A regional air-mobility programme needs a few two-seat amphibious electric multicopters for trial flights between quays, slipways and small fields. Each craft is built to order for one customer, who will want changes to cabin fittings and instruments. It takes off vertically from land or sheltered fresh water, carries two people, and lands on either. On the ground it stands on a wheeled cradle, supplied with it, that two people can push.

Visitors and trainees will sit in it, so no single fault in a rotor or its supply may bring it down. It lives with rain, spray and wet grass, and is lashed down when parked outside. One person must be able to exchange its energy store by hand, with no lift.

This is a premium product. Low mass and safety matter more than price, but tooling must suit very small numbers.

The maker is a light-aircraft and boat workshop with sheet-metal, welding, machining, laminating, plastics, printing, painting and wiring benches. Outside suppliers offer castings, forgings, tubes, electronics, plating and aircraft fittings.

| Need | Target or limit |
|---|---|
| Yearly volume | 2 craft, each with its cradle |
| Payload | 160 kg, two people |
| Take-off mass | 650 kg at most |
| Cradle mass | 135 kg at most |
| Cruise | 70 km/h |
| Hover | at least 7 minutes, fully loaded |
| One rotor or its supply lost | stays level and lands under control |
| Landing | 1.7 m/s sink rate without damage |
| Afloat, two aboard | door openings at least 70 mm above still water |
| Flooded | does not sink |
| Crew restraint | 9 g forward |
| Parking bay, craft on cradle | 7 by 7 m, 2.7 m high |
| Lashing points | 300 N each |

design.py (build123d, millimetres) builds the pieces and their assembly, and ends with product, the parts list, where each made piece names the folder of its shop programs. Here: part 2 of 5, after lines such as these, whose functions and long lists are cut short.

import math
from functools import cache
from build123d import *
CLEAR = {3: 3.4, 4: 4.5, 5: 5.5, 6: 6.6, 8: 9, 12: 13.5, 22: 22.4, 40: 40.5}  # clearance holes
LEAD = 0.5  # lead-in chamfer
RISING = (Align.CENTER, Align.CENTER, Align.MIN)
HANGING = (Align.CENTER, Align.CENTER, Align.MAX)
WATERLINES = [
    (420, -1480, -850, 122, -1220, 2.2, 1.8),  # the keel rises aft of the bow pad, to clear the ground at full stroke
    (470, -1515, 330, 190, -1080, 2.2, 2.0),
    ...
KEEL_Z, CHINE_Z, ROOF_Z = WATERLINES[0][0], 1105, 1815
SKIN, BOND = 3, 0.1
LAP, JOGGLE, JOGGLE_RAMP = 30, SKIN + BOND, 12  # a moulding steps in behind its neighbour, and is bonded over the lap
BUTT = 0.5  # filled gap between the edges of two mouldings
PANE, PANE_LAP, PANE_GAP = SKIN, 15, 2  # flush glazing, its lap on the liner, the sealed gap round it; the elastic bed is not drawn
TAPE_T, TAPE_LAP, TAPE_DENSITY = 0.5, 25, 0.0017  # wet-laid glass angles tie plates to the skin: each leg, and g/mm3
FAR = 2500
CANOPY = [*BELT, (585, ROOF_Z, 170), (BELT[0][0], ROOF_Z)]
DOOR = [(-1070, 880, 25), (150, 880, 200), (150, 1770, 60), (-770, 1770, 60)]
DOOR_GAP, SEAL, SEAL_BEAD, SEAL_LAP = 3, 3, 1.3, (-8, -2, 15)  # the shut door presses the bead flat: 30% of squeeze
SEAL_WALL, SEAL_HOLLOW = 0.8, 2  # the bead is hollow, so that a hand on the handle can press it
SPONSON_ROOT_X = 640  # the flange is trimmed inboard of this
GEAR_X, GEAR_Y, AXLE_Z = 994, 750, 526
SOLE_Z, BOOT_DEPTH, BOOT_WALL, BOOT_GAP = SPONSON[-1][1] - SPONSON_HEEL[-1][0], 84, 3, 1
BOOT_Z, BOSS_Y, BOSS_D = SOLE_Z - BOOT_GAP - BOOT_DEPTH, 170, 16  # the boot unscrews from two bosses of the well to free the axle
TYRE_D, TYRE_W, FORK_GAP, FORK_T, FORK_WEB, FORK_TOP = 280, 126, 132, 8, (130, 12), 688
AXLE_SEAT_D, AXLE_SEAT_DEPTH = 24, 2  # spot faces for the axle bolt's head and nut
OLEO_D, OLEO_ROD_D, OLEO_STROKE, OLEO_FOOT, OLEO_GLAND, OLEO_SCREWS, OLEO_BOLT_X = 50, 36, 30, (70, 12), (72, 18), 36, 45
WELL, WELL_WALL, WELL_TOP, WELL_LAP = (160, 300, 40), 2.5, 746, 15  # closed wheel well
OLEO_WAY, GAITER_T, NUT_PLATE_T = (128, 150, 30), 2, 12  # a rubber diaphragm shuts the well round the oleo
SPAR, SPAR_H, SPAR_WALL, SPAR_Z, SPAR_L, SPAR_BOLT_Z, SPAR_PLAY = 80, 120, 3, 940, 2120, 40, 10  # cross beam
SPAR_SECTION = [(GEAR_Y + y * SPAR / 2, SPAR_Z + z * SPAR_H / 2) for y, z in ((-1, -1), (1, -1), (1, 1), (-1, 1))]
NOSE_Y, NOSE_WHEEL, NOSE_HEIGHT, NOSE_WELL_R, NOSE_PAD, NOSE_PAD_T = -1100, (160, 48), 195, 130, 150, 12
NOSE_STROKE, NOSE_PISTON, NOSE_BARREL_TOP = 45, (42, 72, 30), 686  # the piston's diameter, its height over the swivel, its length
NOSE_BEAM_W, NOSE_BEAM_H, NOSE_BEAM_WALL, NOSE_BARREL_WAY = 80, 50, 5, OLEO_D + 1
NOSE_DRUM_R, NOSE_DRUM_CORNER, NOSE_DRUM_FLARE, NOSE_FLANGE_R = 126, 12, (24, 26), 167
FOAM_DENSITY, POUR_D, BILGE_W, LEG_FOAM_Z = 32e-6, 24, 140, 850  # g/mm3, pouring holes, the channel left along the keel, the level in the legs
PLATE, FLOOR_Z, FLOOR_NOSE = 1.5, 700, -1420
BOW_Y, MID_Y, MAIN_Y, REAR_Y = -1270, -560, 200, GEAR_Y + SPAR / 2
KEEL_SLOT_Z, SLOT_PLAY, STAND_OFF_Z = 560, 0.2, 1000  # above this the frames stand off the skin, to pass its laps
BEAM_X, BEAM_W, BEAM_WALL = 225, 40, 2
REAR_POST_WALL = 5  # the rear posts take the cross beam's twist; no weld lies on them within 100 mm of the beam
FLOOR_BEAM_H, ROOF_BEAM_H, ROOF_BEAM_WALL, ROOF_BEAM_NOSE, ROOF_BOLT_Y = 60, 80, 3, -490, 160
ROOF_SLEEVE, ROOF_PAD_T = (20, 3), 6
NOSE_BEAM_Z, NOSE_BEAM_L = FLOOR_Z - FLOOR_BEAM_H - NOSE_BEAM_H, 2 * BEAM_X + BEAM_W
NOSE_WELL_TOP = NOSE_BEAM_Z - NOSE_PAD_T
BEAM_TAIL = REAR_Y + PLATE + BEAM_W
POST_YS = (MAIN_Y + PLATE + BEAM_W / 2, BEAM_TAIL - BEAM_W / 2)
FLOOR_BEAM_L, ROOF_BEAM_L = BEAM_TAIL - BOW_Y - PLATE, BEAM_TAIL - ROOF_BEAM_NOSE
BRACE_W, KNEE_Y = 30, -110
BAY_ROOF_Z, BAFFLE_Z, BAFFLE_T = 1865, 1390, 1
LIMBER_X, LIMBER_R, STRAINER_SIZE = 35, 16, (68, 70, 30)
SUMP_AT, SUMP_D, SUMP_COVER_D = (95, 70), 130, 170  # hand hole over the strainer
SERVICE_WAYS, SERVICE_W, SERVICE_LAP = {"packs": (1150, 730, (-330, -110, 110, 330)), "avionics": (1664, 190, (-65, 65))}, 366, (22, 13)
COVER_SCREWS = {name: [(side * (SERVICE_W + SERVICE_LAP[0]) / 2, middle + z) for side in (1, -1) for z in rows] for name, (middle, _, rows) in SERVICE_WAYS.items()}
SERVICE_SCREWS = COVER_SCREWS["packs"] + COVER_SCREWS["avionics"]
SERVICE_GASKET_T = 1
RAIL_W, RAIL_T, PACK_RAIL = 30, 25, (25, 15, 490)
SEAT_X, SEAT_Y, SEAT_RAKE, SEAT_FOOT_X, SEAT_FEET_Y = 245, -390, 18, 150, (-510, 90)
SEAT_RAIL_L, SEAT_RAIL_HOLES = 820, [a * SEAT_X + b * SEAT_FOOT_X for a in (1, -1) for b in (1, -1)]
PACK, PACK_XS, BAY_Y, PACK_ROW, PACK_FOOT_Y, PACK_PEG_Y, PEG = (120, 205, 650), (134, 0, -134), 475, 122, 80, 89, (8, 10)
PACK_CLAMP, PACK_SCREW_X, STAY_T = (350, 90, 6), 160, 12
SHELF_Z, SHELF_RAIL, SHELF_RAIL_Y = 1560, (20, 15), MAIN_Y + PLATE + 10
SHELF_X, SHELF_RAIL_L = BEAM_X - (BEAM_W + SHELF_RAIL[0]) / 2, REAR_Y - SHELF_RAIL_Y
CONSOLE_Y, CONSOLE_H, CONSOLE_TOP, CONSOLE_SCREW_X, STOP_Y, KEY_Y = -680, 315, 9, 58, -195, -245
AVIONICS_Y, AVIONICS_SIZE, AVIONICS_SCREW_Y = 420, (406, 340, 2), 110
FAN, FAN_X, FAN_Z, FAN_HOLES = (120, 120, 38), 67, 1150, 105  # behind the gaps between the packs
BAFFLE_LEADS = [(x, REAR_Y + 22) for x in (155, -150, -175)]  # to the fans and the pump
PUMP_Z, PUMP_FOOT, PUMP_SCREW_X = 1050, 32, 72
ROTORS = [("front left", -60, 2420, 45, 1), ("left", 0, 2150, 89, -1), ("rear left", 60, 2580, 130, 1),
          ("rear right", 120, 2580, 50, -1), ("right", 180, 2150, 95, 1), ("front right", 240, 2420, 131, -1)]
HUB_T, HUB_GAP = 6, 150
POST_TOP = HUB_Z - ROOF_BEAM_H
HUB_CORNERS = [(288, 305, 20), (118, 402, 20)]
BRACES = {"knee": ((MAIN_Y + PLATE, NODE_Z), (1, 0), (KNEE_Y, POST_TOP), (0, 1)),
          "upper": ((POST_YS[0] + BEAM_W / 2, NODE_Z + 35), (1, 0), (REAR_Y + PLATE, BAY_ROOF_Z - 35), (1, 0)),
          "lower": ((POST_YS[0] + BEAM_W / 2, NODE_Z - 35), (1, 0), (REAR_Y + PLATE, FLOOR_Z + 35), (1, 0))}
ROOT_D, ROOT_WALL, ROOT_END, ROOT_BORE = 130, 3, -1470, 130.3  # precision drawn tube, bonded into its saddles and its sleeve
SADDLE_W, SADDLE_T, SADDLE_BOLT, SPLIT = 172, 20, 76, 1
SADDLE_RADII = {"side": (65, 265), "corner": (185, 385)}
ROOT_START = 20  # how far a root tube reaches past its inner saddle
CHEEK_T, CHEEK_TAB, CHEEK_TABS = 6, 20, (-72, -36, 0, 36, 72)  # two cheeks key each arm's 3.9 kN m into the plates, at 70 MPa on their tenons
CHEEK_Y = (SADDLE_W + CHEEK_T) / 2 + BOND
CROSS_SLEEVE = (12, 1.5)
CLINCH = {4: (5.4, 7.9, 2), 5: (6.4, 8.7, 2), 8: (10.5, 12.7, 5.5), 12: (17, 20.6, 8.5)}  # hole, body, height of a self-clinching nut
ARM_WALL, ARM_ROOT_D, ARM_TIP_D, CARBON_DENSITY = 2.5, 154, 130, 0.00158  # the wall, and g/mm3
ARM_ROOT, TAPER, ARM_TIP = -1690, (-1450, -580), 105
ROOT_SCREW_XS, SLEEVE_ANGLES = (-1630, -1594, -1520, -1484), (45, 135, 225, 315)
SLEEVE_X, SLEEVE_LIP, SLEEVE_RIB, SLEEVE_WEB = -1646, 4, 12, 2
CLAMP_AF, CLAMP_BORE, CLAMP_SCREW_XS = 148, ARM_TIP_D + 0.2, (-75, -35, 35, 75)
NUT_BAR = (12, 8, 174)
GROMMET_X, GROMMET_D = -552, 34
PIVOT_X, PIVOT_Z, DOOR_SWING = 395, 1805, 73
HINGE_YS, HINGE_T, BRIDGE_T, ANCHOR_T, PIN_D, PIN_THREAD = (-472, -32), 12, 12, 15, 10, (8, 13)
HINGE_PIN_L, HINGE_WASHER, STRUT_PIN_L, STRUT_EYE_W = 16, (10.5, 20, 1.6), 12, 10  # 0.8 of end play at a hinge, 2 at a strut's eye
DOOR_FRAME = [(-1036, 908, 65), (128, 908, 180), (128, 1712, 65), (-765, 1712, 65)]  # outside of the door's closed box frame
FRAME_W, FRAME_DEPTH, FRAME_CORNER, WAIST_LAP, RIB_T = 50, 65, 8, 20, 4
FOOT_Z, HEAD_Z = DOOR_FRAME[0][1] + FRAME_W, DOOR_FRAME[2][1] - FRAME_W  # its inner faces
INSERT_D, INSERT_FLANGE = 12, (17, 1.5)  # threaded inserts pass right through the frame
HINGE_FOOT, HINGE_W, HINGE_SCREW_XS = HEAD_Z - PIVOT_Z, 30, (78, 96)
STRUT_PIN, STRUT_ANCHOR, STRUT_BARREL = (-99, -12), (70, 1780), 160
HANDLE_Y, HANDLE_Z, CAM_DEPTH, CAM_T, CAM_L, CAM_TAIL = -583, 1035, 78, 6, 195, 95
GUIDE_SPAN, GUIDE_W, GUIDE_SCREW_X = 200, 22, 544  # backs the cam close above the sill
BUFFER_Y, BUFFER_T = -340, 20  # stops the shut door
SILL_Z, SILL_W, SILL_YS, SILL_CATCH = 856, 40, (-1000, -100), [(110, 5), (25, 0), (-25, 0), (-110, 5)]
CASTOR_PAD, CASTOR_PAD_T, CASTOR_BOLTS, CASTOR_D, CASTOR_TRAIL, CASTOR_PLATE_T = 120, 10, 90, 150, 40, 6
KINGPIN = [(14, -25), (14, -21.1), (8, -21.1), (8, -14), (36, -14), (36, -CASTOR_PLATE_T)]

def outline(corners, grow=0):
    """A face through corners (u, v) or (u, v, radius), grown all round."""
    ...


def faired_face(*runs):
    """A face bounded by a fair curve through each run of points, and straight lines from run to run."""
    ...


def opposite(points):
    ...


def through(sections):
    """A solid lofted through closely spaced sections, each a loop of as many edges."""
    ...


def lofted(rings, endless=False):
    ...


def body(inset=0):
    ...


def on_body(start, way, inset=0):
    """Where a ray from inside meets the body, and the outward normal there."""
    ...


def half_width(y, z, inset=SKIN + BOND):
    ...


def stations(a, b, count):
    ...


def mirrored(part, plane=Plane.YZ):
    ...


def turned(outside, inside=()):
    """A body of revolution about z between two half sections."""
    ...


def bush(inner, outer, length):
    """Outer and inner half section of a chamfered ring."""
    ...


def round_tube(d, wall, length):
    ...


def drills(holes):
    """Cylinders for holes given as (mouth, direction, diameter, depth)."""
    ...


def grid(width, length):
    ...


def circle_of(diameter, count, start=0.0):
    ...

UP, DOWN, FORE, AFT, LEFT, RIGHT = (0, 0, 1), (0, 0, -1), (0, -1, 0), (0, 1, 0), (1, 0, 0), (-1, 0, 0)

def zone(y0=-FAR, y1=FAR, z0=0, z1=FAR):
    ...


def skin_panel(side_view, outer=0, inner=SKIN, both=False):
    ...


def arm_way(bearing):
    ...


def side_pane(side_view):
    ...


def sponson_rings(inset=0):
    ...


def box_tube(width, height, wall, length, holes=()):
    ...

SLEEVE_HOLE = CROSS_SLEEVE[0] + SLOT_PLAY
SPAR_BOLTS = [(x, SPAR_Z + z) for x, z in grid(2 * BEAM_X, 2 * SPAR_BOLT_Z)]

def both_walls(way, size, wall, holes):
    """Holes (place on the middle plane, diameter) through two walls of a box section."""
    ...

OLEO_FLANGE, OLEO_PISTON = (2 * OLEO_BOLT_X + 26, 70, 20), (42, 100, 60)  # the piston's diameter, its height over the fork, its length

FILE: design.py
OLEO_GLAND_Z, OLEO_FLANGE_Z, OLEO_TOP = FORK_TOP + OLEO_FOOT[1] + OLEO_STROKE + 2.5, SPAR_Z - SPAR_H / 2 - OLEO_FLANGE[2], SPAR_Z + SPAR_H / 2 + 8


def make_oleo_barrel():
    d, rise, length = OLEO_PISTON
    with BuildPart() as barrel:
        add(turned([(OLEO_D / 2 - 0.05, WELL_TOP), (OLEO_D / 2 - 0.05, OLEO_TOP - 1), (OLEO_D / 2 - 1.05, OLEO_TOP)]))
        with Locations((0, 0, OLEO_GLAND_Z)):
            Cylinder(OLEO_GLAND[0] / 2, OLEO_GLAND[1], align=RISING)
        with BuildSketch(Plane.XY.offset(OLEO_FLANGE_Z)):
            SlotOverall(*OLEO_FLANGE[:2])
        extrude(amount=OLEO_FLANGE[2])
        with Locations((0, 0, SPAR_Z - SPAR_H / 2)), GridLocations(2 * OLEO_BOLT_X, 0, 2, 1):
            CounterBoreHole(CLEAR[8] / 2, SLEEVE_HOLE / 2, PLATE)
        with Locations((0, 0, FORK_TOP + rise)):
            Cylinder(d / 2, length + OLEO_STROKE, align=RISING, mode=Mode.SUBTRACT)
            Cylinder(OLEO_ROD_D / 2 + 0.05, rise, align=HANGING, mode=Mode.SUBTRACT)
    return barrel.part


NUT_PLATE_TAPS = [((side * OLEO_BOLT_X, 0, NUT_PLATE_T), DOWN, 8, NUT_PLATE_T) for side in (1, -1)]


def make_nut_plate():
    """Lies on the cross beam, so that the oleo is bolted from below."""
    with BuildPart() as plate:
        with BuildSketch():
            SlotOverall(*OLEO_FLANGE[:2])
            Circle(OLEO_D / 2 + 1, mode=Mode.SUBTRACT)
        extrude(amount=NUT_PLATE_T)
        add(drills(NUT_PLATE_TAPS), mode=Mode.SUBTRACT)
    return plate.part


@cache
def make_beam_seal_left():
    """A sponge lip on the hull, in which the cross beam floats."""
    return skin_panel(outline(SPAR_SECTION, SPAR_PLAY + WELL_LAP) - outline(SPAR_SECTION), -SEAL, 0)


def make_beam_seal_right():
    return mirrored(make_beam_seal_left())


def make_oleo_rod():
    d, rise, length = OLEO_PISTON
    with BuildPart() as rod:
        add(turned([(OLEO_ROD_D / 2, 0), (OLEO_ROD_D / 2, rise), (d / 2 - 0.05, rise), (d / 2 - 0.05, rise + length)]))
        with BuildSketch():
            Circle(OLEO_FOOT[0] / 2)
            with Locations(*grid(OLEO_SCREWS, OLEO_SCREWS)):
                Circle(4, mode=Mode.SUBTRACT)
        extrude(amount=OLEO_FOOT[1])
    return rod.part


def make_fork_plate():
    with BuildPart() as fork:
        with BuildSketch():
            half = [(18, -18, 14), (FORK_WEB[0] / 2, FORK_TOP - AXLE_Z - 30, 20), (FORK_WEB[0] / 2, FORK_TOP - AXLE_Z + 8, 4)]
            add(outline(half + opposite(half)))
            Circle(6.2, mode=Mode.SUBTRACT)
        extrude(amount=FORK_T)
        with Locations((0, 0, FORK_T)):
            Hole(AXLE_SEAT_D / 2, AXLE_SEAT_DEPTH)
    return fork.part


def make_fork_web():
    """The fork's crown, screwed under the oleo's foot."""
    with BuildPart() as web:
        with BuildSketch():
            Rectangle(FORK_GAP, FORK_WEB[0])
            with Locations(*grid(OLEO_SCREWS, OLEO_SCREWS)):
                Circle(CLEAR[8] / 2, mode=Mode.SUBTRACT)
        extrude(amount=FORK_WEB[1])
    return web.part


def make_beam_plug():
    width, height = (size - 2 * SPAR_WALL - BOND for size in (SPAR, SPAR_H))
    with BuildPart() as plug:
        Box(SPAR_H, SPAR, 4, align=RISING)
        Box(height, width, 12, align=HANGING)
        Box(height - 6, width - 6, 12, align=HANGING, mode=Mode.SUBTRACT)
    return plug.part


def well_plan(grow):
    return outline([(x, y, WELL[2]) for x, y in grid(*WELL[:2])[:2] + grid(*WELL[:2])[:1:-1]], grow)


def make_wheel_well():
    """Its flange laps under the sponson's sole, and carries the boot on two bosses."""
    with BuildPart() as well:
        with BuildSketch(Plane.XY.offset(-BOND)):
            add(well_plan(WELL_WALL + WELL_LAP))
            RectangleRounded(2 * BOSS_D + 20, 2 * BOSS_Y + BOSS_D + 8, 10)
        extrude(amount=-WELL_WALL)
        extrude(Pos(0, 0, -WELL_WALL) * well_plan(WELL_WALL), amount=WELL_TOP - SOLE_Z + WELL_WALL)
        with Locations((0, 0, BOOT_Z + BOOT_WALL - SOLE_Z)), GridLocations(0, 2 * BOSS_Y, 1, 2):
            Cylinder(BOSS_D / 2, SOLE_Z - BOOT_Z - BOOT_WALL - 1, align=RISING)
            Cylinder(1.65, 20, align=RISING, mode=Mode.SUBTRACT)
        extrude(Pos(0, 0, WELL_TOP - SOLE_Z - WELL_WALL) * well_plan(0), amount=-WELL_TOP, mode=Mode.SUBTRACT)
        with BuildSketch():
            RectangleRounded(*OLEO_WAY)
        extrude(amount=WELL_TOP, mode=Mode.SUBTRACT)
    return well.part


def make_oleo_gaiter():
    with BuildPart() as gaiter:
        with BuildSketch():
            RectangleRounded(WELL[0] - 2, OLEO_WAY[1] + 2 * WELL_LAP, OLEO_WAY[2])
            Circle(OLEO_GLAND[0] / 2 - 0.4, mode=Mode.SUBTRACT)
        extrude(amount=GAITER_T)
    return gaiter.part


@cache
def make_sponson_foam_left():
    """Poured against a dam in the root, and round a block that keeps the oleo's way free."""
    with BuildPart() as foam:
        extrude(Pos(0, 0, SOLE_Z + 10) * zone(SPONSON_ROOT_X), amount=LEG_FOAM_Z - SOLE_Z - 10)
        add(lofted(sponson_rings(SKIN + BOND)), mode=Mode.INTERSECT)
        extrude(Pos(GEAR_X, GEAR_Y) * well_plan(WELL_WALL), amount=WELL_TOP, mode=Mode.SUBTRACT)
        with BuildSketch(), Locations((GEAR_X, GEAR_Y)):
            RectangleRounded(*OLEO_WAY)
        extrude(amount=SPAR_Z, mode=Mode.SUBTRACT)
    return foam.part


def make_sponson_foam_right():
    return mirrored(make_sponson_foam_left())


def make_wheel():
    with BuildPart() as wheel:
        Cylinder(TYRE_D / 2, TYRE_W)
        fillet(wheel.edges().filter_by(GeomType.CIRCLE), 28)
        with Locations((0, 0, TYRE_W / 2), (0, 0, -TYRE_W / 2)):
            Cylinder(64, 30, mode=Mode.SUBTRACT)
        Hole(12.55)
    return wheel.part


def make_wheel_sleeve():
    end, hub = FORK_GAP / 2, TYRE_W / 2 - 14.9
    return turned([(18, -end), (18, -hub), (12.5, -hub), (12.5, hub), (18, hub), (18, end)], [(6.1, -end), (6.1, end)])


NOSE_BEAM_HOLES = both_walls(AFT, NOSE_BEAM_H, NOSE_BEAM_WALL, [((0, 0, NOSE_BEAM_L / 2), NOSE_BARREL_WAY)])


def make_nose_beam():
    return box_tube(NOSE_BEAM_W, NOSE_BEAM_H, NOSE_BEAM_WALL, NOSE_BEAM_L, NOSE_BEAM_HOLES)


NOSE_TAPS = [((x, y, NOSE_PAD_T), DOWN, 8, NOSE_PAD_T) for x, y in grid(CASTOR_BOLTS, CASTOR_BOLTS)]


def make_nose_pad():
    with BuildPart() as pad:
        with BuildSketch():
            RectangleRounded(NOSE_PAD, NOSE_PAD, 25)
            Circle(NOSE_BARREL_WAY / 2, mode=Mode.SUBTRACT)
        extrude(amount=NOSE_PAD_T)
        add(drills(NOSE_TAPS), mode=Mode.SUBTRACT)
    return pad.part


def nose_well_form(grow):
    """The well's drum, flared at its foot, on the piece of the hull's bottom round it."""
    half = [(NOSE_DRUM_R + NOSE_DRUM_FLARE[0], KEEL_Z), *[(NOSE_DRUM_R, z, NOSE_DRUM_CORNER) for z in (KEEL_Z + NOSE_DRUM_FLARE[1], NOSE_WELL_TOP - SKIN)]]
    section = outline(half + opposite(half), grow) & zone(y0=0)
    with BuildPart() as form:
        with Locations((0, NOSE_Y)):
            Cylinder(NOSE_WELL_R + 3 * LAP - grow, NOSE_WELL_TOP - grow, align=RISING)
        add(body(JOGGLE + grow), mode=Mode.SUBTRACT)
        with BuildSketch(Plane.XZ.offset(-NOSE_Y)):
            add(section)
        revolve(axis=Axis((0, NOSE_Y, 0), UP))
    return form.part


def nose_well_plan():
    with BuildSketch() as plan, Locations((0, NOSE_Y)):
        Circle(NOSE_FLANGE_R)
        RectangleRounded(CASTOR_PAD, CASTOR_PAD, 10, mode=Mode.SUBTRACT)
    return plan.sketch


def make_nose_well():
    """A moulded drum whose flange laps on the hull's bottom; the castor's pad closes its roof."""
    with BuildPart() as well:
        add(nose_well_form(SKIN))
        add(nose_well_form(0), mode=Mode.SUBTRACT)
        extrude(nose_well_plan(), amount=FLOOR_Z, mode=Mode.INTERSECT)
    return well.part


NOSE_AXLE = (CASTOR_TRAIL, NOSE_WHEEL[0] / 2 - NOSE_HEIGHT)


def make_nose_barrel():
    """Stands through pad and beam; its flange is bedded in polysulphide sealant, and shuts the well."""
    d, rise, length = NOSE_PISTON
    top = NOSE_BARREL_TOP - NOSE_WELL_TOP
    with BuildPart() as barrel:
        extrude(castor_flange(), amount=-CASTOR_PLATE_T)
        add(turned([(OLEO_D / 2, 0), (OLEO_D / 2, top - 1), (OLEO_D / 2 - 1, top)]))
        with Locations((0, 0, rise - NOSE_STROKE)):
            Cylinder(d / 2, length + NOSE_STROKE, align=RISING, mode=Mode.SUBTRACT)
            Cylinder(OLEO_ROD_D / 2 + 0.05, rise, align=HANGING, mode=Mode.SUBTRACT)
    return barrel.part


def make_nose_swivel():
    """The oleo's rod, with the fork's bearing at its foot."""
    d, rise, length = NOSE_PISTON
    return turned([*KINGPIN, (OLEO_ROD_D / 2, -CASTOR_PLATE_T), (OLEO_ROD_D / 2, rise), (d / 2 - 0.05, rise), (d / 2 - 0.05, rise + length)])


def make_nose_fork():
    return castor_fork(NOSE_AXLE)


def make_nose_wheel():
    d, width = NOSE_WHEEL
    with BuildPart() as wheel:
        Cylinder(d / 2, width)
        fillet(wheel.edges().filter_by(GeomType.CIRCLE), 12)
        Cylinder(16, width + 3.6)
        Hole(8.05)
    return wheel.part


# ======== Doors
@cache
def door_side_view(upper):
    with BuildSketch() as side:
        add(outline(DOOR))
        add(outline(CANOPY, BUTT - PANE_GAP * upper), mode=Mode.INTERSECT if upper else Mode.SUBTRACT)
        if upper:
            fillet(side.vertices().sort_by(Axis.Y)[:2], 8)
    return side.sketch


@cache
def handle_plane(side=1):
    """On the outside of the shut door; x points down."""
    point, normal = on_body((0, HANDLE_Y, HANDLE_Z), (side, 0, 0))
    return Plane(point, x_dir=Vector(DOWN) + normal * normal.Z, z_dir=normal)


@cache
def make_door_skin_left():
    with BuildPart() as door:
        add(skin_panel(door_side_view(False)))
        with Locations(handle_plane()):
            Cylinder(CLEAR[22] / 2, 10, mode=Mode.SUBTRACT)
    return door.part


def make_door_skin_right():
    return mirrored(make_door_skin_left())


def waist_side_view():
    return (outline(CANOPY, WAIST_LAP) - outline(CANOPY, -WAIST_LAP)) & outline(DOOR_FRAME, -FRAME_W - 1)


@cache
def make_waist_rail_left():
    """Laps the door's skin and the foot of its pane."""
    return skin_panel(waist_side_view(), JOGGLE, JOGGLE + SKIN)


def make_waist_rail_right():
    return mirrored(make_waist_rail_left())


@cache
def make_door_pane_left():
    return side_pane(door_side_view(True))


def make_door_pane_right():
    return mirrored(make_door_pane_left())


@cache
def make_door_seal_left():
    lip, bead, foot = SEAL_LAP
    sole = SKIN + SEAL - SEAL_WALL
    with BuildPart() as seal:
        add(skin_panel(outline(DOOR, foot) - outline(DOOR, lip) - zone(DOOR[1][0] + DOOR_GAP, FAR, CHINE_Z - JOGGLE_RAMP, CHINE_Z + LAP), SKIN - SEAL_BEAD, SKIN + SEAL))
        add(skin_panel(outline(DOOR, 2 * foot) - outline(DOOR, bead), -SEAL, SKIN), mode=Mode.SUBTRACT)
        add(skin_panel(outline(DOOR, bead - SEAL_WALL) - outline(DOOR, lip + SEAL_WALL), sole - SEAL_HOLLOW, sole), mode=Mode.SUBTRACT)
    return seal.part


def make_door_seal_right():
    return mirrored(make_door_seal_left())


HINGE_MIDDLES = [y + HINGE_PIN_L / 2 for y in HINGE_YS]
GUIDE_SCREW_YS = [HANDLE_Y + way * (GUIDE_SPAN + GUIDE_W / 2) for way in (1, -1)]
# The mouth of each insert in the left frame, and the way through
INSERTS = [((PIVOT_X + x, y, HEAD_Z), UP) for y in HINGE_MIDDLES for x in HINGE_SCREW_XS] + [((GUIDE_SCREW_X, y, FOOT_Z), DOWN) for y in GUIDE_SCREW_YS]


def insert_holes(side=1):
    return [((side * x, y, z), way, INSERT_D + SLOT_PLAY, FRAME_W + 1) for (x, y, z), way in INSERTS]


@cache
def frame_sections():
    """Round the door: the points of the box's section, each with its outward normal. The box follows the skin, and its walls run straight across the craft."""
    sections, r = [], FRAME_CORNER
    corners = [(r, r), (r, FRAME_DEPTH - r), (FRAME_W - r, FRAME_DEPTH - r), (FRAME_W - r, r)]  # in from the edge, and behind the skin
    for edge in outline(DOOR_FRAME).outer_wire().order_edges():
        for t in stations(0, 1, max(9, round(edge.length / (35 if edge.geom_type == GeomType.LINE else 20))))[:-1]:
            at, way = Plane.YZ.from_local_coords(edge @ t), Plane.YZ.from_local_coords((edge % t).rotate(Axis.Z, 90))
            skin = {u: on_body(at + way * u, LEFT, SKIN + BOND) for u in (r, FRAME_W - r)}
            sections.append([])
            for k, (u, depth) in enumerate(corners):
                point, normal = skin[u]
                along = way - Vector(way.dot(normal) / normal.X, 0, 0)
                for a in (math.radians(90 * k + 45 * n) for n in range(3)):
                    sections[-1].append((point - along * (r * math.sin(a)) + Vector(r * math.cos(a) - depth, 0, 0), (normal * (math.cos(a) / normal.X) - way * math.sin(a)).normalized()))
    return sections


@cache
def door_frame_form(inset):
    loops = []
    for section in frame_sections():
        p = [point - normal * inset for point, normal in section]
        loops.append([edge for k in range(0, len(p), 3) for edge in (Edge.make_line(p[k - 1], p[k]), Edge.make_three_point_arc(*p[k:k + 3]))])
    return through(loops + loops[:1])


@cache
def make_door_frame_left():
    """A closed box section all round the door, laid over a mandrel that is washed out."""
    with BuildPart() as frame:
        add(door_frame_form(0))
        add(drills(insert_holes()), mode=Mode.SUBTRACT)
        add(door_frame_form(SKIN), mode=Mode.SUBTRACT)
    return frame.part


def make_door_frame_right():
    return mirrored(make_door_frame_left())


def make_frame_insert():
    d, thickness = INSERT_FLANGE
    return turned([(INSERT_D / 2, 0), (INSERT_D / 2, FRAME_W), (d / 2, FRAME_W), (d / 2, FRAME_W + thickness)], [(3, 0), (3, 16), (0, 16), (0, FRAME_W + thickness)])


def cam_line(y, z, depth):
    """The x of the plane that lies depth behind the handle's seat."""
    return handle_plane().offset(-depth).intersect(Axis((0, y, z), LEFT)).X


def make_cam_guide():
    """A bridge on the door frame's foot, set in its slots against the back of the cam; the door is pulled shut by it."""
    def leg(way):
        near, far = HANDLE_Y + way * GUIDE_SPAN, HANDLE_Y + way * (GUIDE_SPAN + GUIDE_W)
        x = cam_line(near, FOOT_Z, CAM_DEPTH + CAM_T + 0.4)
        return [(x, near, 4), (GUIDE_SCREW_X + 12, near, 4), (GUIDE_SCREW_X + 12, far, 4), (x - GUIDE_W, far, 15)]
    with BuildPart() as guide:
        with BuildSketch():
            add(outline(leg(1) + leg(-1)[::-1]))
            with Locations(*[(GUIDE_SCREW_X, y) for y in GUIDE_SCREW_YS]):
                SlotOverall(CLEAR[6] + 4, CLEAR[6], mode=Mode.SUBTRACT)
        extrude(amount=RIB_T)
    return guide.part


def make_sill():
    """Stiffens the opening; the latch cam rides up a ramp of its edge and draws the door onto the seal."""
    catch = [[(cam_line(HANDLE_Y + y, SILL_Z + RIB_T, CAM_DEPTH - 0.1) + ramp, HANDLE_Y + y)] for y, ramp in SILL_CATCH]
    edge = [(half_width(y, SILL_Z, SKIN), y) for y in stations(*SILL_YS, 16)]
    with BuildPart() as sill:
        extrude(faired_face(edge, [(edge[-1][0] - SILL_W, SILL_YS[1])], *catch, [(edge[0][0] - SILL_W, SILL_YS[0])]), amount=RIB_T)
    return sill.part


def make_door_buffer():
    """Hard rubber on the sill; its nose reaches over the seal to the door's skin."""
    sole, chin, crown = SILL_Z + RIB_T, DOOR[0][1] + 11, DOOR_FRAME[0][1] - 5
    profile = [(sole, SILL_W - 2), (sole, SEAL + 2), (chin, SEAL + 2), (chin, 0), (crown, 0), (crown, 30, 10)]  # height, and depth behind the skin
    with BuildPart() as buffer:
        extrude(outline([(half_width(BUFFER_Y + BUFFER_T / 2, z, SKIN) - depth, z, *corner) for z, depth, *corner in profile]), amount=BUFFER_T, dir=UP)
    return buffer.part


HINGE_BORE = [((0, 0, HINGE_T), DOWN, PIN_D, HINGE_T)]
HINGE_TAP = [((*STRUT_PIN, HINGE_T), DOWN, PIN_THREAD[0], HINGE_T)]
HINGE_HOLES = [((x, HINGE_FOOT - HINGE_W, HINGE_T / 2), AFT, CLEAR[6], HINGE_W) for x in HINGE_SCREW_XS]


def make_hinge_arm():
    """A gooseneck that reaches under the roof's edge."""
    sole = HINGE_FOOT - HINGE_W
    with BuildPart() as arm:
        with BuildSketch():
            add(outline([(-2, 18, 11), (-120, 0, 13), (-68, -98, 25), (-36, sole, 25), (106, sole, 3), (106, HINGE_FOOT, 3), (-20, HINGE_FOOT, 12), (-32, -95, 20), (20, 8, 11)]))
            add(outline([(-14, -2, 6), (-88, -14, 6), (-52, -80, 6)]), mode=Mode.SUBTRACT)
        extrude(amount=HINGE_T)
        add(drills(HINGE_BORE + HINGE_TAP + HINGE_HOLES), mode=Mode.SUBTRACT)
    return arm.part


def make_hinge_washer():
    hole, d, thickness = HINGE_WASHER
    return round_tube(d, (d - hole) / 2, thickness)


HINGE_NOSE = [(PIVOT_X + 16, PIVOT_Z - 16, 14), (PIVOT_X + 16, PIVOT_Z + 14, 14), (BEAM_X + 50, POST_TOP, 10)]
BRIDGE_TAPS = [((side * PIVOT_X, PIVOT_Z, BRIDGE_T), DOWN, PIN_THREAD[0], BRIDGE_T) for side in (1, -1)]
BRACKET_TAP = BRIDGE_TAPS[:1]

ANCHOR_TAPS = [((side * STRUT_ANCHOR[0], STRUT_ANCHOR[1], ANCHOR_T), DOWN, PIN_THREAD[0], ANCHOR_T) for side in (1, -1)]


def make_hinge_bridge():
    half = [(STRUT_ANCHOR[0] + 20, STRUT_ANCHOR[1] - 22, 14), (150, PIVOT_Z + 15, 40), *HINGE_NOSE]
    with BuildPart() as bridge:
        with BuildSketch():
            add(outline(half + opposite(half)))
            with Locations((0, PIVOT_Z + 28)):
                SlotOverall(180, 44, mode=Mode.SUBTRACT)
            with Locations(*[tap[0][:2] for tap in ANCHOR_TAPS]):
                Circle(6, mode=Mode.SUBTRACT)  # room for the anchor pad's tap
        extrude(amount=BRIDGE_T)
        add(drills(BRIDGE_TAPS), mode=Mode.SUBTRACT)
    return bridge.part


def make_anchor_pad():
    """Brings the struts' anchor pins into line with the pins on the hinge arms."""
    with BuildPart() as pad:
        with BuildSketch(), Locations((0, STRUT_ANCHOR[1])):
            SlotCenterToCenter(2 * STRUT_ANCHOR[0], 30)
        extrude(amount=ANCHOR_T)
        add(drills(ANCHOR_TAPS), mode=Mode.SUBTRACT)
    return pad.part


def make_hinge_bracket():
    with BuildPart() as bracket:
        extrude(outline([(BEAM_X - 30, POST_TOP - 50, 14), *HINGE_NOSE, (BEAM_X - 30, POST_TOP, 3)]), amount=BRIDGE_T)
        add(drills(BRACKET_TAP), mode=Mode.SUBTRACT)
    return bracket.part


def make_latch_cam():
    """Its tail is the handle inside the cabin."""
    with BuildPart() as cam:
        with BuildSketch():
            add(outline([(-CAM_TAIL, -11, 9), (0, -18, 100), (CAM_L, -12, 9), (CAM_L, 12, 9), (0, 18, 100), (-CAM_TAIL, 11, 9)]))
            Rectangle(8 + SLOT_PLAY, 8 + SLOT_PLAY, mode=Mode.SUBTRACT)  # 8 mm square spindle
        extrude(amount=CAM_T)
    return cam.part


def make_lock_barrel():
    return turned([(11, -30), (11, 0), (19, 0), (19, 4), (15, 9)], [(7.05, -30), (7.05, 9)])


def make_door_handle():
    with BuildPart() as handle:
        add(turned([(9, -CAM_DEPTH), (9, -30.1), (7, -30.1), (7, 9.1), (11, 9.1), (9, 30)]))
        with BuildSketch(Plane.XY.offset(28)):
            SlotOverall(96, 20, rotation=90)
        extrude(amount=12)
        chamfer(handle.edges().group_by(Axis.Z)[-1], 3)
        with Locations((0, 0, -CAM_DEPTH)):
            Box(8, 8, CAM_T - 0.2, align=HANGING)
            Cylinder(2.5, 20, mode=Mode.SUBTRACT)
    return handle.part


def strut_eye(angle):
    """Where the strut meets the left hinge arm, with the door open by angle: x, z."""
    return Vector(PIVOT_X, PIVOT_Z) + Vector(*STRUT_PIN).rotate(Axis.Z, angle)


STRUT_SHUT, STRUT_OPEN = ((strut_eye(a) - Vector(*STRUT_ANCHOR)).length for a in (0, DOOR_SWING))


def make_strut_barrel():
    with BuildPart() as barrel:
        Cylinder(9, STRUT_EYE_W)
        with Locations(Plane.YZ):
            Cylinder(4, 22, align=RISING)
        with Locations(Plane.YZ.offset(22)):
            Cylinder(9, STRUT_BARREL - 22, align=RISING)
        with Locations(Plane.YZ.offset(STRUT_BARREL - 10)):
            Cylinder(7.5, STRUT_OPEN - STRUT_SHUT + 13, align=HANGING, mode=Mode.SUBTRACT)
            Cylinder(4.05, 10, align=RISING, mode=Mode.SUBTRACT)
        Hole(PIN_D / 2 + 0.03)
    return barrel.part


def make_strut_rod():
    piston = STRUT_BARREL - 10 - STRUT_OPEN
    with BuildPart() as rod:
        Cylinder(9, STRUT_EYE_W)
        with Locations(Plane.YZ.offset(piston)):
            Cylinder(4, -piston - 6, align=RISING)
            Cylinder(7.45, 10, align=HANGING)
        Hole(PIN_D / 2 + 0.03)
    return rod.part


# ======== Frame
@cache
def limber_z(y):
    return on_body((LIMBER_X, y, FLOOR_Z), DOWN, SKIN)[0].Z + 11


def limber_holes(y):
    """Let bilge water through a frame on each side of the keel."""
    with BuildSketch() as holes, Locations((LIMBER_X, limber_z(y)), (-LIMBER_X, limber_z(y))):
        Circle(LIMBER_R)
    return holes.sketch


def frame_slots():
    """Ways for the keel and the floor beams."""
    with BuildSketch() as slots:
        Rectangle(PLATE + SLOT_PLAY, 2 * KEEL_SLOT_Z)
        with Locations((BEAM_X, FLOOR_Z - FLOOR_BEAM_H / 2), (-BEAM_X, FLOOR_Z - FLOOR_BEAM_H / 2)):
            Rectangle(BEAM_W + SLOT_PLAY, FLOOR_BEAM_H + SLOT_PLAY)
    return slots.sketch


def ring_frame(y, top):
    """The body's section at y, up to the height top."""
    centre = Vector(0, STAND_OFF_Z)
    ways = [Vector(0, -1).rotate(Axis.Z, a) for a in stations(1.5, 166.5, 56)]
    edge = lambda w, inset: tuple(centre + w * min((on_body((0, y + t, centre.Y), (w.X, 0, w.Y), inset)[0] - Vector(0, y + t, centre.Y)).length for t in (0, PLATE)))[:2]
    lower, upper = [edge(w, SKIN + BOND) for w in ways if w.Y < 0], [edge(w, 2 * JOGGLE + BUTT) for w in ways if w.Y > 0]
    with BuildSketch() as sketch:
        add(faired_face(opposite(upper), opposite(lower) + lower, upper))
        add([zone(z0=top), limber_holes(y)], mode=Mode.SUBTRACT)
    return sketch.sketch


def brace_plane(name):
    start, _, end, _ = BRACES[name]
    way = Vector(0, *end) - Vector(0, *start)
    return Plane((0, *start), x_dir=Vector(LEFT).cross(way), z_dir=way)


def brace_cuts(name):
    """Its length, and the mitre at each end."""
    start, first, end, last = BRACES[name]
    plane = brace_plane(name)
    return math.dist(start, end), [-math.degrees(math.atan(plane.x_dir.dot(Vector(0, *face)) / plane.z_dir.dot(Vector(0, *face)))) for face in (first, last)]


def brace(name):
    length, mitres = brace_cuts(name)
    with BuildPart() as tube:
        add(Pos(0, 0, -BRACE_W) * box_tube(BRACE_W, BRACE_W, BEAM_WALL, length + 2 * BRACE_W))
        for z, mitre, keep in zip((0, length), mitres, (Keep.TOP, Keep.BOTTOM)):
            split(bisect_by=Plane((0, 0, z), z_dir=Vector(UP).rotate(Axis.Y, -mitre)), keep=keep)
    return tube.part


def make_knee_brace():
    return brace("knee")


def make_upper_brace():
    return brace("upper")


def make_lower_brace():
    return brace("lower")


def brace_ways(name, end):
    """Where the first (0) or last (1) ends of a pair of braces pass a frame to reach the posts."""
    mitre = math.radians(abs(brace_cuts(name)[1][end]))
    with BuildSketch() as ways, Locations((0, BRACES[name][2 * end][1])), GridLocations(2 * BEAM_X, 0, 2, 1):
        Rectangle(BRACE_W + SLOT_PLAY, BRACE_W / math.cos(mitre) + 2 * PLATE * math.tan(mitre) + SLOT_PLAY)
    return ways.sketch


def make_bow_bulkhead():
    edge = [(min(half_width(BOW_Y + t, z) for t in (0, PLATE)), z) for z in stations(KEEL_Z + SKIN + 2 * BOND, FLOOR_Z, 24)]
    with BuildPart() as bulkhead:
        with BuildSketch():
            add(faired_face(edge, opposite(edge)))
            add(limber_holes(BOW_Y), mode=Mode.SUBTRACT)
        extrude(amount=PLATE)
    return bulkhead.part


def make_mid_bulkhead():
    half = [tuple(on_body((0, MID_Y + PLATE, FLOOR_Z), Vector(DOWN).rotate(Axis.Y, -a), SKIN + BOND)[0])[::2] for a in stations(1, 90, 46)]
    with BuildPart() as bulkhead:
        with BuildSketch():
            add(faired_face(opposite(half) + half))
            add([frame_slots(), limber_holes(MID_Y)], mode=Mode.SUBTRACT)
        extrude(amount=PLATE)
    return bulkhead.part


LOOM_Z, FLOOR_LOOM_X, FLOOR_LOOM_Z = 1820, -330, 745  # where the cables pass the main frame
LOOM_WAY, FLOOR_WAY, HUB_WAY, SEAL_RIM = (120, 74, 15), (110, 24, 10), (86, 256, 12), 10
LANES = (0, 2, 4, 5, 3, 1)  # each arm's layer in the loom
FLOOR_LEADS = {"display": -45, "display supply": -35, "switches 1": -12, "switches 2": -4, "switches 3": 4, "stick": 12, "receiver": 35, "receiver supply": 45}
ROOF_LEADS = {"left light": (48, -8, 4), "right light": (-48, -8, 4), "camera": (-48, 15, 5)}
MAIN_FRAME_HOLES = [((x, z, PLATE), DOWN, CLINCH[5][0], PLATE) for x, z in SERVICE_SCREWS]


def loom_leads(k):
    """x, height and diameter of arm k's leads in the loom's way."""
    side, z = 1 if k < 3 else -1, 11 * LANES[k] - 28
    return {"plus": (13 * side - 5, z, 8), "minus": (13 * side + 5, z, 8), "bus": (27 * side, z, 5)}


def service_way(name):
    middle, height, _ = SERVICE_WAYS[name]
    with BuildSketch() as way, Locations((0, middle)):
        RectangleRounded(SERVICE_W, height, 30)
    return way.sketch


def make_main_frame():
    with BuildPart() as frame:
        with BuildSketch():
            add(ring_frame(MAIN_Y, POST_TOP))
            add([frame_slots(), brace_ways("knee", 0), *map(service_way, SERVICE_WAYS)], mode=Mode.SUBTRACT)
            for at, way in (((0, LOOM_Z), LOOM_WAY), ((FLOOR_LOOM_X, FLOOR_LOOM_Z), FLOOR_WAY)):
                with Locations(at):
                    RectangleRounded(*way, mode=Mode.SUBTRACT)
        extrude(amount=PLATE)
        add(drills(MAIN_FRAME_HOLES), mode=Mode.SUBTRACT)
    return frame.part


def cable_seal(way, leads):
    """Shuts a cable way round its leads, which are threaded before their plugs go on."""
    with BuildPart() as seal:
        with BuildSketch():
            RectangleRounded(way[0] + 2 * SEAL_RIM, way[1] + 2 * SEAL_RIM, way[2] + SEAL_RIM)
            for x, z, d in leads:
                with Locations((x, z)):
                    Circle(d / 2, mode=Mode.SUBTRACT)
        extrude(amount=3)
    return seal.part


def make_loom_seal():
    return cable_seal(LOOM_WAY, [*ROOF_LEADS.values(), *[spot for k in range(len(ROTORS)) for spot in loom_leads(k).values()]])


def make_floor_seal():
    return cable_seal(FLOOR_WAY, [(x, 0, 5) for x in FLOOR_LEADS.values()])


def service_plate(name, gasket=False):
    middle, height, _ = SERVICE_WAYS[name]
    with BuildPart() as plate:
        with BuildSketch():
            with Locations((0, middle)):
                RectangleRounded(SERVICE_W + 2 * SERVICE_LAP[0], height + 2 * SERVICE_LAP[1], 10)
            with Locations(*COVER_SCREWS[name]):
                Circle(CLEAR[5] / 2, mode=Mode.SUBTRACT)
            if gasket:
                add(service_way(name), mode=Mode.SUBTRACT)
        extrude(amount=SERVICE_GASKET_T if gasket else PLATE)
    return plate.part


def make_service_gasket():
    return service_plate("packs", gasket=True)


def make_service_cover():
    return service_plate("packs")


def make_avionics_gasket():
    return service_plate("avionics", gasket=True)


def make_avionics_cover():
    return service_plate("avionics")


def edge_grommet(way, thickness):
    """A rubber channel round a cable way."""
    width, height, corner = way
    with BuildPart() as strip:
        for grow, z, depth, mode in ((4, -1, 1, Mode.ADD), (0, 0, thickness, Mode.ADD), (4, thickness, 1, Mode.ADD), (-1.5, -1, thickness + 2, Mode.SUBTRACT)):
            with BuildSketch(Plane.XY.offset(z)):
                RectangleRounded(width + 2 * grow, height + 2 * grow, corner + grow)
            extrude(amount=depth, mode=mode)
    return strip.part


FAN_SCREWS = [(side * FAN_X + x, FAN_Z + z) for side in (1, -1) for x, z in grid(FAN_HOLES, FAN_HOLES)]
PUMP_SCREWS = [(side * PUMP_SCREW_X, PUMP_Z) for side in (1, -1)]
REAR_FRAME_HOLES = [((x, z, PLATE), DOWN, CLINCH[d][0], PLATE) for spots, d in ((FAN_SCREWS, 4), (PUMP_SCREWS, 5)) for x, z in spots]


def make_rear_frame():
    with BuildPart() as frame:
        with BuildSketch():
            add(ring_frame(REAR_Y, BAY_ROOF_Z))
            add([frame_slots(), brace_ways("upper", 1), brace_ways("lower", 1)], mode=Mode.SUBTRACT)
            with Locations((0, (BAFFLE_Z + BAY_ROOF_Z) / 2)):
                RectangleRounded(380, BAY_ROOF_Z - BAFFLE_Z - 80, 60, mode=Mode.SUBTRACT)
            with Locations((0, FAN_Z)), GridLocations(2 * FAN_X, 0, 2, 1):
                Circle(FAN[0] / 2 - 2, mode=Mode.SUBTRACT)
            with Locations(*SPAR_BOLTS):
                Circle(SLEEVE_HOLE / 2, mode=Mode.SUBTRACT)
        extrude(amount=PLATE)
        add(drills(REAR_FRAME_HOLES), mode=Mode.SUBTRACT)
    return frame.part


def tail_deck(y, z, inset=JOGGLE):
    """The body's plan aft of y, for a thin sheet at the height z."""
    ways = [arm_way(a) for a in stations(0, 89, 46)]
    half = [tuple(min((on_body((0, y, z + t), way, inset)[0] for t in (0, BAFFLE_T)), key=way.dot))[:2] for way in ways]
    return faired_face(half + opposite(half))


def make_bay_roof():
    """Shuts the battery bay off from hub and cabin, against gas and drips."""
    with BuildPart() as roof:
        with BuildSketch():
            add(tail_deck(MAIN_Y + PLATE, BAY_ROOF_Z))
            with Locations(*[(side * BEAM_X, y) for side in (1, -1) for y in POST_YS]):
                Rectangle(BEAM_W + SLOT_PLAY, BEAM_W + SLOT_PLAY, mode=Mode.SUBTRACT)
        extrude(amount=BAFFLE_T)
    return roof.part


def make_air_baffle():
    """Parts the air that comes in at the hatch from what the fans blow out of it."""
    clear = REAR_Y + PLATE + TAPE_LAP + 1
    with BuildPart() as baffle:
        with BuildSketch():
            add([tail_deck(clear, BAFFLE_Z, 2 * JOGGLE), zone(-450, 450, REAR_Y + PLATE, clear + 1)])
            with Locations((0, POST_YS[1])), GridLocations(2 * BEAM_X, 0, 2, 1):
                Rectangle(BEAM_W + SLOT_PLAY, BEAM_W + SLOT_PLAY, mode=Mode.SUBTRACT)
            with Locations(*BAFFLE_LEADS):
                Circle(5, mode=Mode.SUBTRACT)
        extrude(amount=BAFFLE_T)
    return baffle.part


def make_baffle_grommet():
    return turned([(7, -2), (7, 0), (5, 0), (5, BAFFLE_T), (7, BAFFLE_T), (7, BAFFLE_T + 2)], [(2.5, -2), (2.5, BAFFLE_T + 2)])


def make_keel():
    heel, sole = WATERLINES[0][2], KEEL_Z + SKIN
    run = [(y, on_body((PLATE / 2, y, FLOOR_Z), DOWN, SKIN + BOND)[0].Z + 0.3) for y in stations(heel + 20, REAR_Y, 24)]
    with BuildPart() as keel:
        with BuildSketch():
            add(faired_face([(BOW_Y + PLATE, sole)], [(heel - 10, sole)], run, [(REAR_Y, FLOOR_Z)], [(BOW_Y + PLATE, FLOOR_Z)]))
            with Locations((MID_Y + PLATE / 2, FLOOR_Z), (MAIN_Y + PLATE / 2, FLOOR_Z)):
                Rectangle(PLATE + SLOT_PLAY, 2 * (FLOOR_Z - KEEL_SLOT_Z), mode=Mode.SUBTRACT)
            with Locations(*[(y, 595) for y in (-780, -390, -190, 20, 370)]):
                Circle(60, mode=Mode.SUBTRACT)
            add(zone(y1=NOSE_Y + NOSE_FLANGE_R + 2, z1=FLOOR_Z - FLOOR_BEAM_H), mode=Mode.SUBTRACT)
            add(zone(NOSE_Y - OLEO_D / 2 - 2, NOSE_Y + OLEO_D / 2 + 2, z1=NOSE_BARREL_TOP + 2), mode=Mode.SUBTRACT)
            with Locations((SUMP_AT[1] + 70, limber_z(SUMP_AT[1] + 70) - 10)):
                Circle(LIMBER_R, mode=Mode.SUBTRACT)
        extrude(amount=PLATE)
    return keel.part


def deck_outline(y0, y1):
    edge = [(half_width(y, FLOOR_Z), y) for y in stations(y0, y1, 30)]
    return faired_face(edge, opposite(edge))


RAIL_BOLTS = [(side * BEAM_X, SEAT_Y + y) for side in (1, -1) for y in SEAT_FEET_Y]
SUMP_SCREWS = circle_of((SUMP_D + SUMP_COVER_D) / 2, 4, 0.5)
FLOOR_HOLES = [((SUMP_AT[0] + x, SUMP_AT[1] + y, PLATE), DOWN, CLINCH[5][0], PLATE) for x, y in SUMP_SCREWS]


def make_cabin_floor():
    with BuildPart() as floor:
        with BuildSketch():
            add(deck_outline(FLOOR_NOSE, MAIN_Y))
            with Locations((0, MAIN_Y - 20)), GridLocations(2 * LIMBER_X, 0, 2, 1):
                Circle(6, mode=Mode.SUBTRACT)  # drains
            with Locations((0, MID_Y)), GridLocations(620, 300, 2, 2):
                Circle(POUR_D / 2, mode=Mode.SUBTRACT)
            with Locations(*RAIL_BOLTS):
                Circle(CLEAR[8] / 2, mode=Mode.SUBTRACT)
            with Locations(SUMP_AT):
                Circle(SUMP_D / 2, mode=Mode.SUBTRACT)
        extrude(amount=PLATE)
        add(drills(FLOOR_HOLES), mode=Mode.SUBTRACT)
    return floor.part


def make_sump_cover():
    with BuildPart() as cover:
        with BuildSketch():
            Circle(SUMP_COVER_D / 2)
            with Locations(*SUMP_SCREWS):
                Circle(CLEAR[5] / 2, mode=Mode.SUBTRACT)
        extrude(amount=PLATE)
    return cover.part


def make_battery_deck():
    with BuildPart() as deck:
        with BuildSketch():
            add(deck_outline(MAIN_Y + PLATE, REAR_Y))
            with Locations((0, POST_YS[0])), GridLocations(2 * BEAM_X, 0, 2, 1):
                Rectangle(BEAM_W + 8, BEAM_W + 8, mode=Mode.SUBTRACT)
            with Locations((0, BAY_Y)), GridLocations(620, 0, 2, 1):
                Circle(POUR_D / 2, mode=Mode.SUBTRACT)
        extrude(amount=PLATE)
    return deck.part


FLOOR_BEAM_HOLES = both_walls(AFT, FLOOR_BEAM_H, BEAM_WALL, [((0, 0, BEAM_TAIL - SEAT_Y - y), SLEEVE_HOLE) for y in SEAT_FEET_Y])
REAR_POST_HOLES = both_walls(AFT, BEAM_W, REAR_POST_WALL, [((0, 0, z - FLOOR_Z), SLEEVE_HOLE) for _, z in SPAR_BOLTS[:2]])
ROOF_BEAM_HOLES = [((0, way * ROOF_BEAM_H / 2, BEAM_TAIL + y), (0, -way, 0), d, ROOF_BEAM_WALL) for y in (ROOF_BOLT_Y, -ROOF_BOLT_Y)
                   for way, d in ((1, CLEAR[12]), (-1, ROOF_SLEEVE[0] + 0.5))]


def make_floor_beam():
    return box_tube(BEAM_W, FLOOR_BEAM_H, BEAM_WALL, FLOOR_BEAM_L, FLOOR_BEAM_HOLES)


def make_rail_sleeve():
    return round_tube(*CROSS_SLEEVE, FLOOR_BEAM_H)


def make_post():
    return box_tube(BEAM_W, BEAM_W, BEAM_WALL, POST_TOP - FLOOR_Z)


def make_rear_post():
    return box_tube(BEAM_W, BEAM_W, REAR_POST_WALL, POST_TOP - FLOOR_Z, REAR_POST_HOLES)


def make_roof_beam():
    return box_tube(BEAM_W, ROOF_BEAM_H, ROOF_BEAM_WALL, ROOF_BEAM_L, ROOF_BEAM_HOLES)


def make_roof_sleeve():
    return round_tube(*ROOF_SLEEVE, ROOF_BEAM_H - ROOF_BEAM_WALL)


def make_roof_pad():
    """Leads a roof bolt's pull into both webs of the beam."""
    with BuildPart() as pad:
        with BuildSketch():
            Circle(BEAM_W / 2)
            Circle(CLEAR[12] / 2, mode=Mode.SUBTRACT)
        extrude(amount=ROOF_PAD_T)
    return pad.part


def bar_taps(height, d, places):
    return [((0, height / 2, z), FORE, d, height) for z in places]


def tapped_bar(width, height, length, taps):
    """Flat bar along z, about its middle."""
    with BuildPart() as bar:
        Box(width, height, length)
        add(drills(taps), mode=Mode.SUBTRACT)
    return bar.part


SHELF_MIDDLE = SHELF_RAIL_Y + SHELF_RAIL_L / 2
SEAT_RAIL_TAPS = bar_taps(RAIL_T, 8, SEAT_RAIL_HOLES) + bar_taps(RAIL_T, 8, (CONSOLE_SCREW_X, -CONSOLE_SCREW_X))
SEAT_RAIL_BORES, PACK_RAIL_HOLES = bar_taps(RAIL_T, CLEAR[8], (BEAM_X, -BEAM_X)), bar_taps(PACK_RAIL[1], PEG[0] + 0.5, PACK_XS)
SHELF_RAIL_TAPS = bar_taps(SHELF_RAIL[1], 6, [SHELF_MIDDLE - AVIONICS_Y - s * AVIONICS_SCREW_Y for s in (1, -1)])
NUT_BAR_TAPS = bar_taps(NUT_BAR[1], 6, CLAMP_SCREW_XS)


def make_seat_rail():
    return tapped_bar(RAIL_W, RAIL_T, SEAT_RAIL_L, SEAT_RAIL_TAPS + SEAT_RAIL_BORES)


def make_pack_rail():
    return tapped_bar(*PACK_RAIL, PACK_RAIL_HOLES)


def make_shelf_rail():
    return tapped_bar(*SHELF_RAIL, SHELF_RAIL_L, SHELF_RAIL_TAPS)


STAY_TAP = [((PACK_SCREW_X, BAY_Y, STAY_T), DOWN, 8, STAY_T)]


def make_pack_stay():
    """Runs from post to post; its tongue reaches between the rows of packs."""
    inner, outer, front, tip = BEAM_X - 12, BEAM_X + 12, POST_YS[0] + BEAM_W / 2, PACK_SCREW_X - 15
    with BuildPart() as stay:
        extrude(outline([(inner, front), (outer, front), (outer, REAR_Y), (inner, REAR_Y), (inner, BAY_Y + 15, 8), (tip, BAY_Y + 15, 8), (tip, BAY_Y - 15, 8),
                         (inner, BAY_Y - 15, 8)]), amount=STAY_T)
        add(drills(STAY_TAP), mode=Mode.SUBTRACT)
    return stay.part


def make_pack_clamp():
    with BuildPart() as clamp:
        with BuildSketch():
            RectangleRounded(*PACK_CLAMP[:2], 10)
            with GridLocations(PACK_XS[0], 2 * (PACK_ROW - PACK_PEG_Y), len(PACK_XS), 2):
                Circle(CLEAR[8] / 2, mode=Mode.SUBTRACT)
            with GridLocations(2 * PACK_SCREW_X, 0, 2, 1):
                Circle(CLEAR[8] / 2, mode=Mode.SUBTRACT)
            with GridLocations(PACK_XS[0], 0, 2, 1):
                SlotOverall(80, 30, mode=Mode.SUBTRACT)
        extrude(amount=PACK_CLAMP[2])
    return clamp.part


@cache
def bilge_foam(y0, y1):
    """Fills the left bilge between two frames."""
    with BuildPart() as foam:
        with BuildSketch():
            add(zone(BILGE_W / 2, FAR, y0 + PLATE, y1))
            with Locations(SUMP_AT):
                Circle(SUMP_COVER_D / 2, mode=Mode.SUBTRACT)
            add(zone(0, BEAM_X + BEAM_W, BOW_Y, NOSE_Y + NOSE_FLANGE_R), mode=Mode.SUBTRACT)
        extrude(amount=FLOOR_Z)
        with Locations((BEAM_X, 0, FLOOR_Z)):
            Box(BEAM_W, 2 * FAR, FLOOR_BEAM_H, align=HANGING, mode=Mode.SUBTRACT)
        with Locations((0, 0, FLOOR_Z)), Locations(*RAIL_BOLTS):
            Cylinder(13, FLOOR_BEAM_H + 16, align=HANGING, mode=Mode.SUBTRACT)
        add(body(SKIN + BOND), mode=Mode.INTERSECT)
    return foam.part


def make_bow_foam_left():
    return bilge_foam(BOW_Y, MID_Y)


def make_bow_foam_right():
    return mirrored(make_bow_foam_left())


def make_cabin_foam_left():
    return bilge_foam(MID_Y, MAIN_Y)


def make_cabin_foam_right():
    return mirrored(make_cabin_foam_left())


def make_bay_foam_left():
    return bilge_foam(MAIN_Y, REAR_Y)


def make_bay_foam_right():
    return mirrored(make_bay_foam_left())


# ======== Hub
def saddle_radii(bearing):
    return SADDLE_RADII["corner" if bearing % 180 else "side"]


def hub_bolts(bearing):
    """Two through each saddle, and the cross bolt through the tube."""
    radii = saddle_radii(bearing)
    spots = [(r, y) for r in radii for y in (SADDLE_BOLT, -SADDLE_BOLT)] + [(sum(radii) / 2, 0)]
    return [tuple(Vector(*p).rotate(Axis.Z, bearing))[:2] for p in spots]


HUB_BOLTS = [p for rotor in ROTORS for p in hub_bolts(rotor[1])]
ROOF_BOLTS = grid(2 * BEAM_X, 2 * ROOF_BOLT_Y)
HUB_NUT_HOLES, ROOF_NUT_HOLES = ([((x, y, HUB_T), DOWN, CLINCH[d][0], HUB_T) for x, y in spots] for spots, d in ((HUB_BOLTS, 8), (ROOF_BOLTS, 12)))
SOCKETS = [Rot(0, 0, rotor[1]) * Pos(sum(saddle_radii(rotor[1])) / 2, 0) for rotor in ROTORS]  # midway between each tube's saddles


def hub_plate(bolt_hole, roof_hole):
    half = [(x, -y, r) for x, y, r in reversed(HUB_CORNERS)] + HUB_CORNERS
    with BuildPart() as plate:
        with BuildSketch():
            add(outline(half + opposite(half)))
            RectangleRounded(*HUB_WAY, mode=Mode.SUBTRACT)
            with Locations((0, 330), (0, -330)):
                Circle(48, mode=Mode.SUBTRACT)
            with Locations(*SOCKETS):
                with Locations(*[(x, side * CHEEK_Y) for x in CHEEK_TABS for side in (1, -1)]):
                    Rectangle(CHEEK_TAB + SLOT_PLAY, CHEEK_T + SLOT_PLAY, mode=Mode.SUBTRACT)
                with GridLocations(100, 0, 2, 1):
                    RectangleRounded(56, 90, 20, mode=Mode.SUBTRACT)
            with Locations(*HUB_BOLTS):
                Circle(bolt_hole / 2, mode=Mode.SUBTRACT)
            with Locations(*ROOF_BOLTS):
                Circle(roof_hole / 2, mode=Mode.SUBTRACT)
        extrude(amount=HUB_T)
    return plate.part


def make_lower_hub_plate():
    return hub_plate(CLEAR[8], CLEAR[12])


def make_upper_hub_plate():
    return hub_plate(CLINCH[8][0], CLINCH[12][0])


def make_hub_spacer():
    """Takes a roof bolt's squeeze, so that the cabin hangs on both plates and the upper one bears on the cheeks."""
    return round_tube(*ROOF_SLEEVE, HUB_GAP)


def make_hub_cheek():
    """A shear web; the hub's bolts clamp the plates on its shoulders."""
    inner, outer = SADDLE_RADII["side"]
    with BuildPart() as cheek:
        with BuildSketch():
            Rectangle(outer - inner + SADDLE_T, HUB_GAP)
            with Locations(*[(x, 0) for x in CHEEK_TABS]):
                Rectangle(CHEEK_TAB, HUB_GAP + 2 * HUB_T)
            with PolarLocations(0, 2):
                add([outline([(0, 13, 6), (66, 57, 6), (-66, 57, 6)]), outline([(20, 0, 6), (92, -48, 6), (92, 48, 6)])], mode=Mode.SUBTRACT)
        extrude(amount=CHEEK_T)
    return cheek.part


def make_cross_sleeve():
    """Pins a root tube, and takes the cross bolt's squeeze."""
    return round_tube(*CROSS_SLEEVE, HUB_GAP)


def saddle_outline():
    with BuildSketch() as sketch:
        RectangleRounded(SADDLE_W, HUB_GAP, 3)
        Circle(ROOT_BORE / 2, mode=Mode.SUBTRACT)
    return sketch.sketch


SADDLE_HOLES = [((x, y, SADDLE_T / 2), (0, -y / abs(y), 0), CLEAR[8], HUB_GAP / 2) for x, y in grid(2 * SADDLE_BOLT, HUB_GAP)]
SADDLE_LIGHTENING = [((x, y, SADDLE_T), DOWN, 20, SADDLE_T) for x, y in grid(110, 118)]


def make_root_saddle():
    with BuildPart() as saddle:
        extrude(saddle_outline(), amount=SADDLE_T)
        add(drills(SADDLE_HOLES + SADDLE_LIGHTENING), mode=Mode.SUBTRACT)
    return saddle.part


def root_tube_span(rotor):
    _, bearing, radius, _, _ = ROTORS[rotor]
    return saddle_radii(bearing)[0] - ROOT_START, radius + ROOT_END


def root_tube_holes(rotor):
    """For the cross sleeve, and for the root screws' tips, which pin the sleeve and set the motor upright."""
    _, bearing, radius, _, _ = ROTORS[rotor]
    spots = [(sum(saddle_radii(bearing)) / 2, angle, SLEEVE_HOLE) for angle in (0, 180)] + [(radius + x, angle, 6.2) for x in ROOT_SCREW_XS for angle in SLEEVE_ANGLES]
    return [(plane.origin, -plane.z_dir, d, ROOT_WALL + 1) for x, angle, d in spots for plane in [round_arm(x, angle, ROOT_D / 2)]]


def root_tube(rotor):
    start, end = root_tube_span(rotor)
    with BuildPart() as tube:
        with BuildSketch(Plane.YZ.offset(start)):
            Circle(ROOT_D / 2)
            Circle(ROOT_D / 2 - ROOT_WALL, mode=Mode.SUBTRACT)
        extrude(amount=end - start)
        add(drills(root_tube_holes(rotor)), mode=Mode.SUBTRACT)
    return tube.part


def make_front_root_tube():
    return root_tube(0)


def make_side_root_tube():
    return root_tube(1)


def make_rear_root_tube():
    return root_tube(2)


SLEEVE_R, SLEEVE_L = ARM_ROOT_D / 2 - ARM_WALL - 0.1, ROOT_END + SLEEVE_LIP - SLEEVE_X
SLEEVE_OUTSIDE = bush(ROOT_BORE / 2, SLEEVE_R, SLEEVE_L)[0]
SLEEVE_INSIDE = [(ROOT_BORE / 2 + LEAD, 0), (ROOT_BORE / 2, LEAD), (ROOT_BORE / 2, SLEEVE_L - SLEEVE_LIP), (ROOT_D / 2 - ROOT_WALL, SLEEVE_L - SLEEVE_LIP), (ROOT_D / 2 - ROOT_WALL, SLEEVE_L)]
SLEEVE_GROOVES = [(a + SLEEVE_RIB / 2 - SLEEVE_X, b - SLEEVE_RIB / 2 - SLEEVE_X) for a, b in zip(ROOT_SCREW_XS, ROOT_SCREW_XS[1:])]
SLEEVE_TAPS = [(arm_way(a) * SLEEVE_R + Vector(0, 0, x - SLEEVE_X), -arm_way(a), 6, 11) for a in SLEEVE_ANGLES for x in ROOT_SCREW_XS]


def make_root_sleeve():
    """Its lip stops on the root tube's end."""
    with BuildPart() as sleeve:
        add(turned(SLEEVE_OUTSIDE, SLEEVE_INSIDE))
        for groove in SLEEVE_GROOVES:
            add(turned([(SLEEVE_R + 1, z) for z in groove], [(ROOT_BORE / 2 + SLEEVE_WEB, z) for z in groove]), mode=Mode.SUBTRACT)
        add(drills(SLEEVE_TAPS), mode=Mode.SUBTRACT)
    return sleeve.part


# ======== Arms
def round_arm(x, angle, radius):
    """A plane that looks outward from the tube's axis; angle 0 is up."""
    way = Vector(UP).rotate(Axis.X, angle)
    return Plane(Vector(x, 0, 0) + way * radius, x_dir=LEFT, z_dir=way)


ROOT_SCREW_PLANES = [round_arm(x, a, ARM_ROOT_D / 2) for a in SLEEVE_ANGLES for x in ROOT_SCREW_XS]
TIP_SCREW_PLANES = [round_arm(x, a, ARM_TIP_D / 2) for a in (-90, 90) for x in CLAMP_SCREW_XS]


def arm_form(inset=0, extra=0):
    root, tip = ARM_ROOT_D / 2 - inset, ARM_TIP_D / 2 - inset
    return Rot(0, 90, 0) * turned([(root, ARM_ROOT - extra), (root, TAPER[0]), (tip, TAPER[1]), (tip, ARM_TIP + extra)])


@cache
def make_arm_tube():
    """Its bore is the mandrel's, and its tip is ground for the clamp."""
    with BuildPart() as tube:
        add(arm_form())
        add(arm_form(ARM_WALL, 1), mode=Mode.SUBTRACT)
        split(bisect_by=Plane.YZ.offset(ARM_TIP - LEAD), keep=Keep.BOTTOM)
        with Locations(*ROOT_SCREW_PLANES, *TIP_SCREW_PLANES):
            Cylinder(CLEAR[6] / 2, 10, mode=Mode.SUBTRACT)
        with Locations((GROMMET_X, 0, ARM_TIP_D / 2)):
            Cylinder(GROMMET_D / 2, 20, mode=Mode.SUBTRACT)
        with Locations((TAPER[0] - 6, 0, -ARM_ROOT_D / 2)):
            Cylinder(1.5, 10, mode=Mode.SUBTRACT)  # drain
    return tube.part
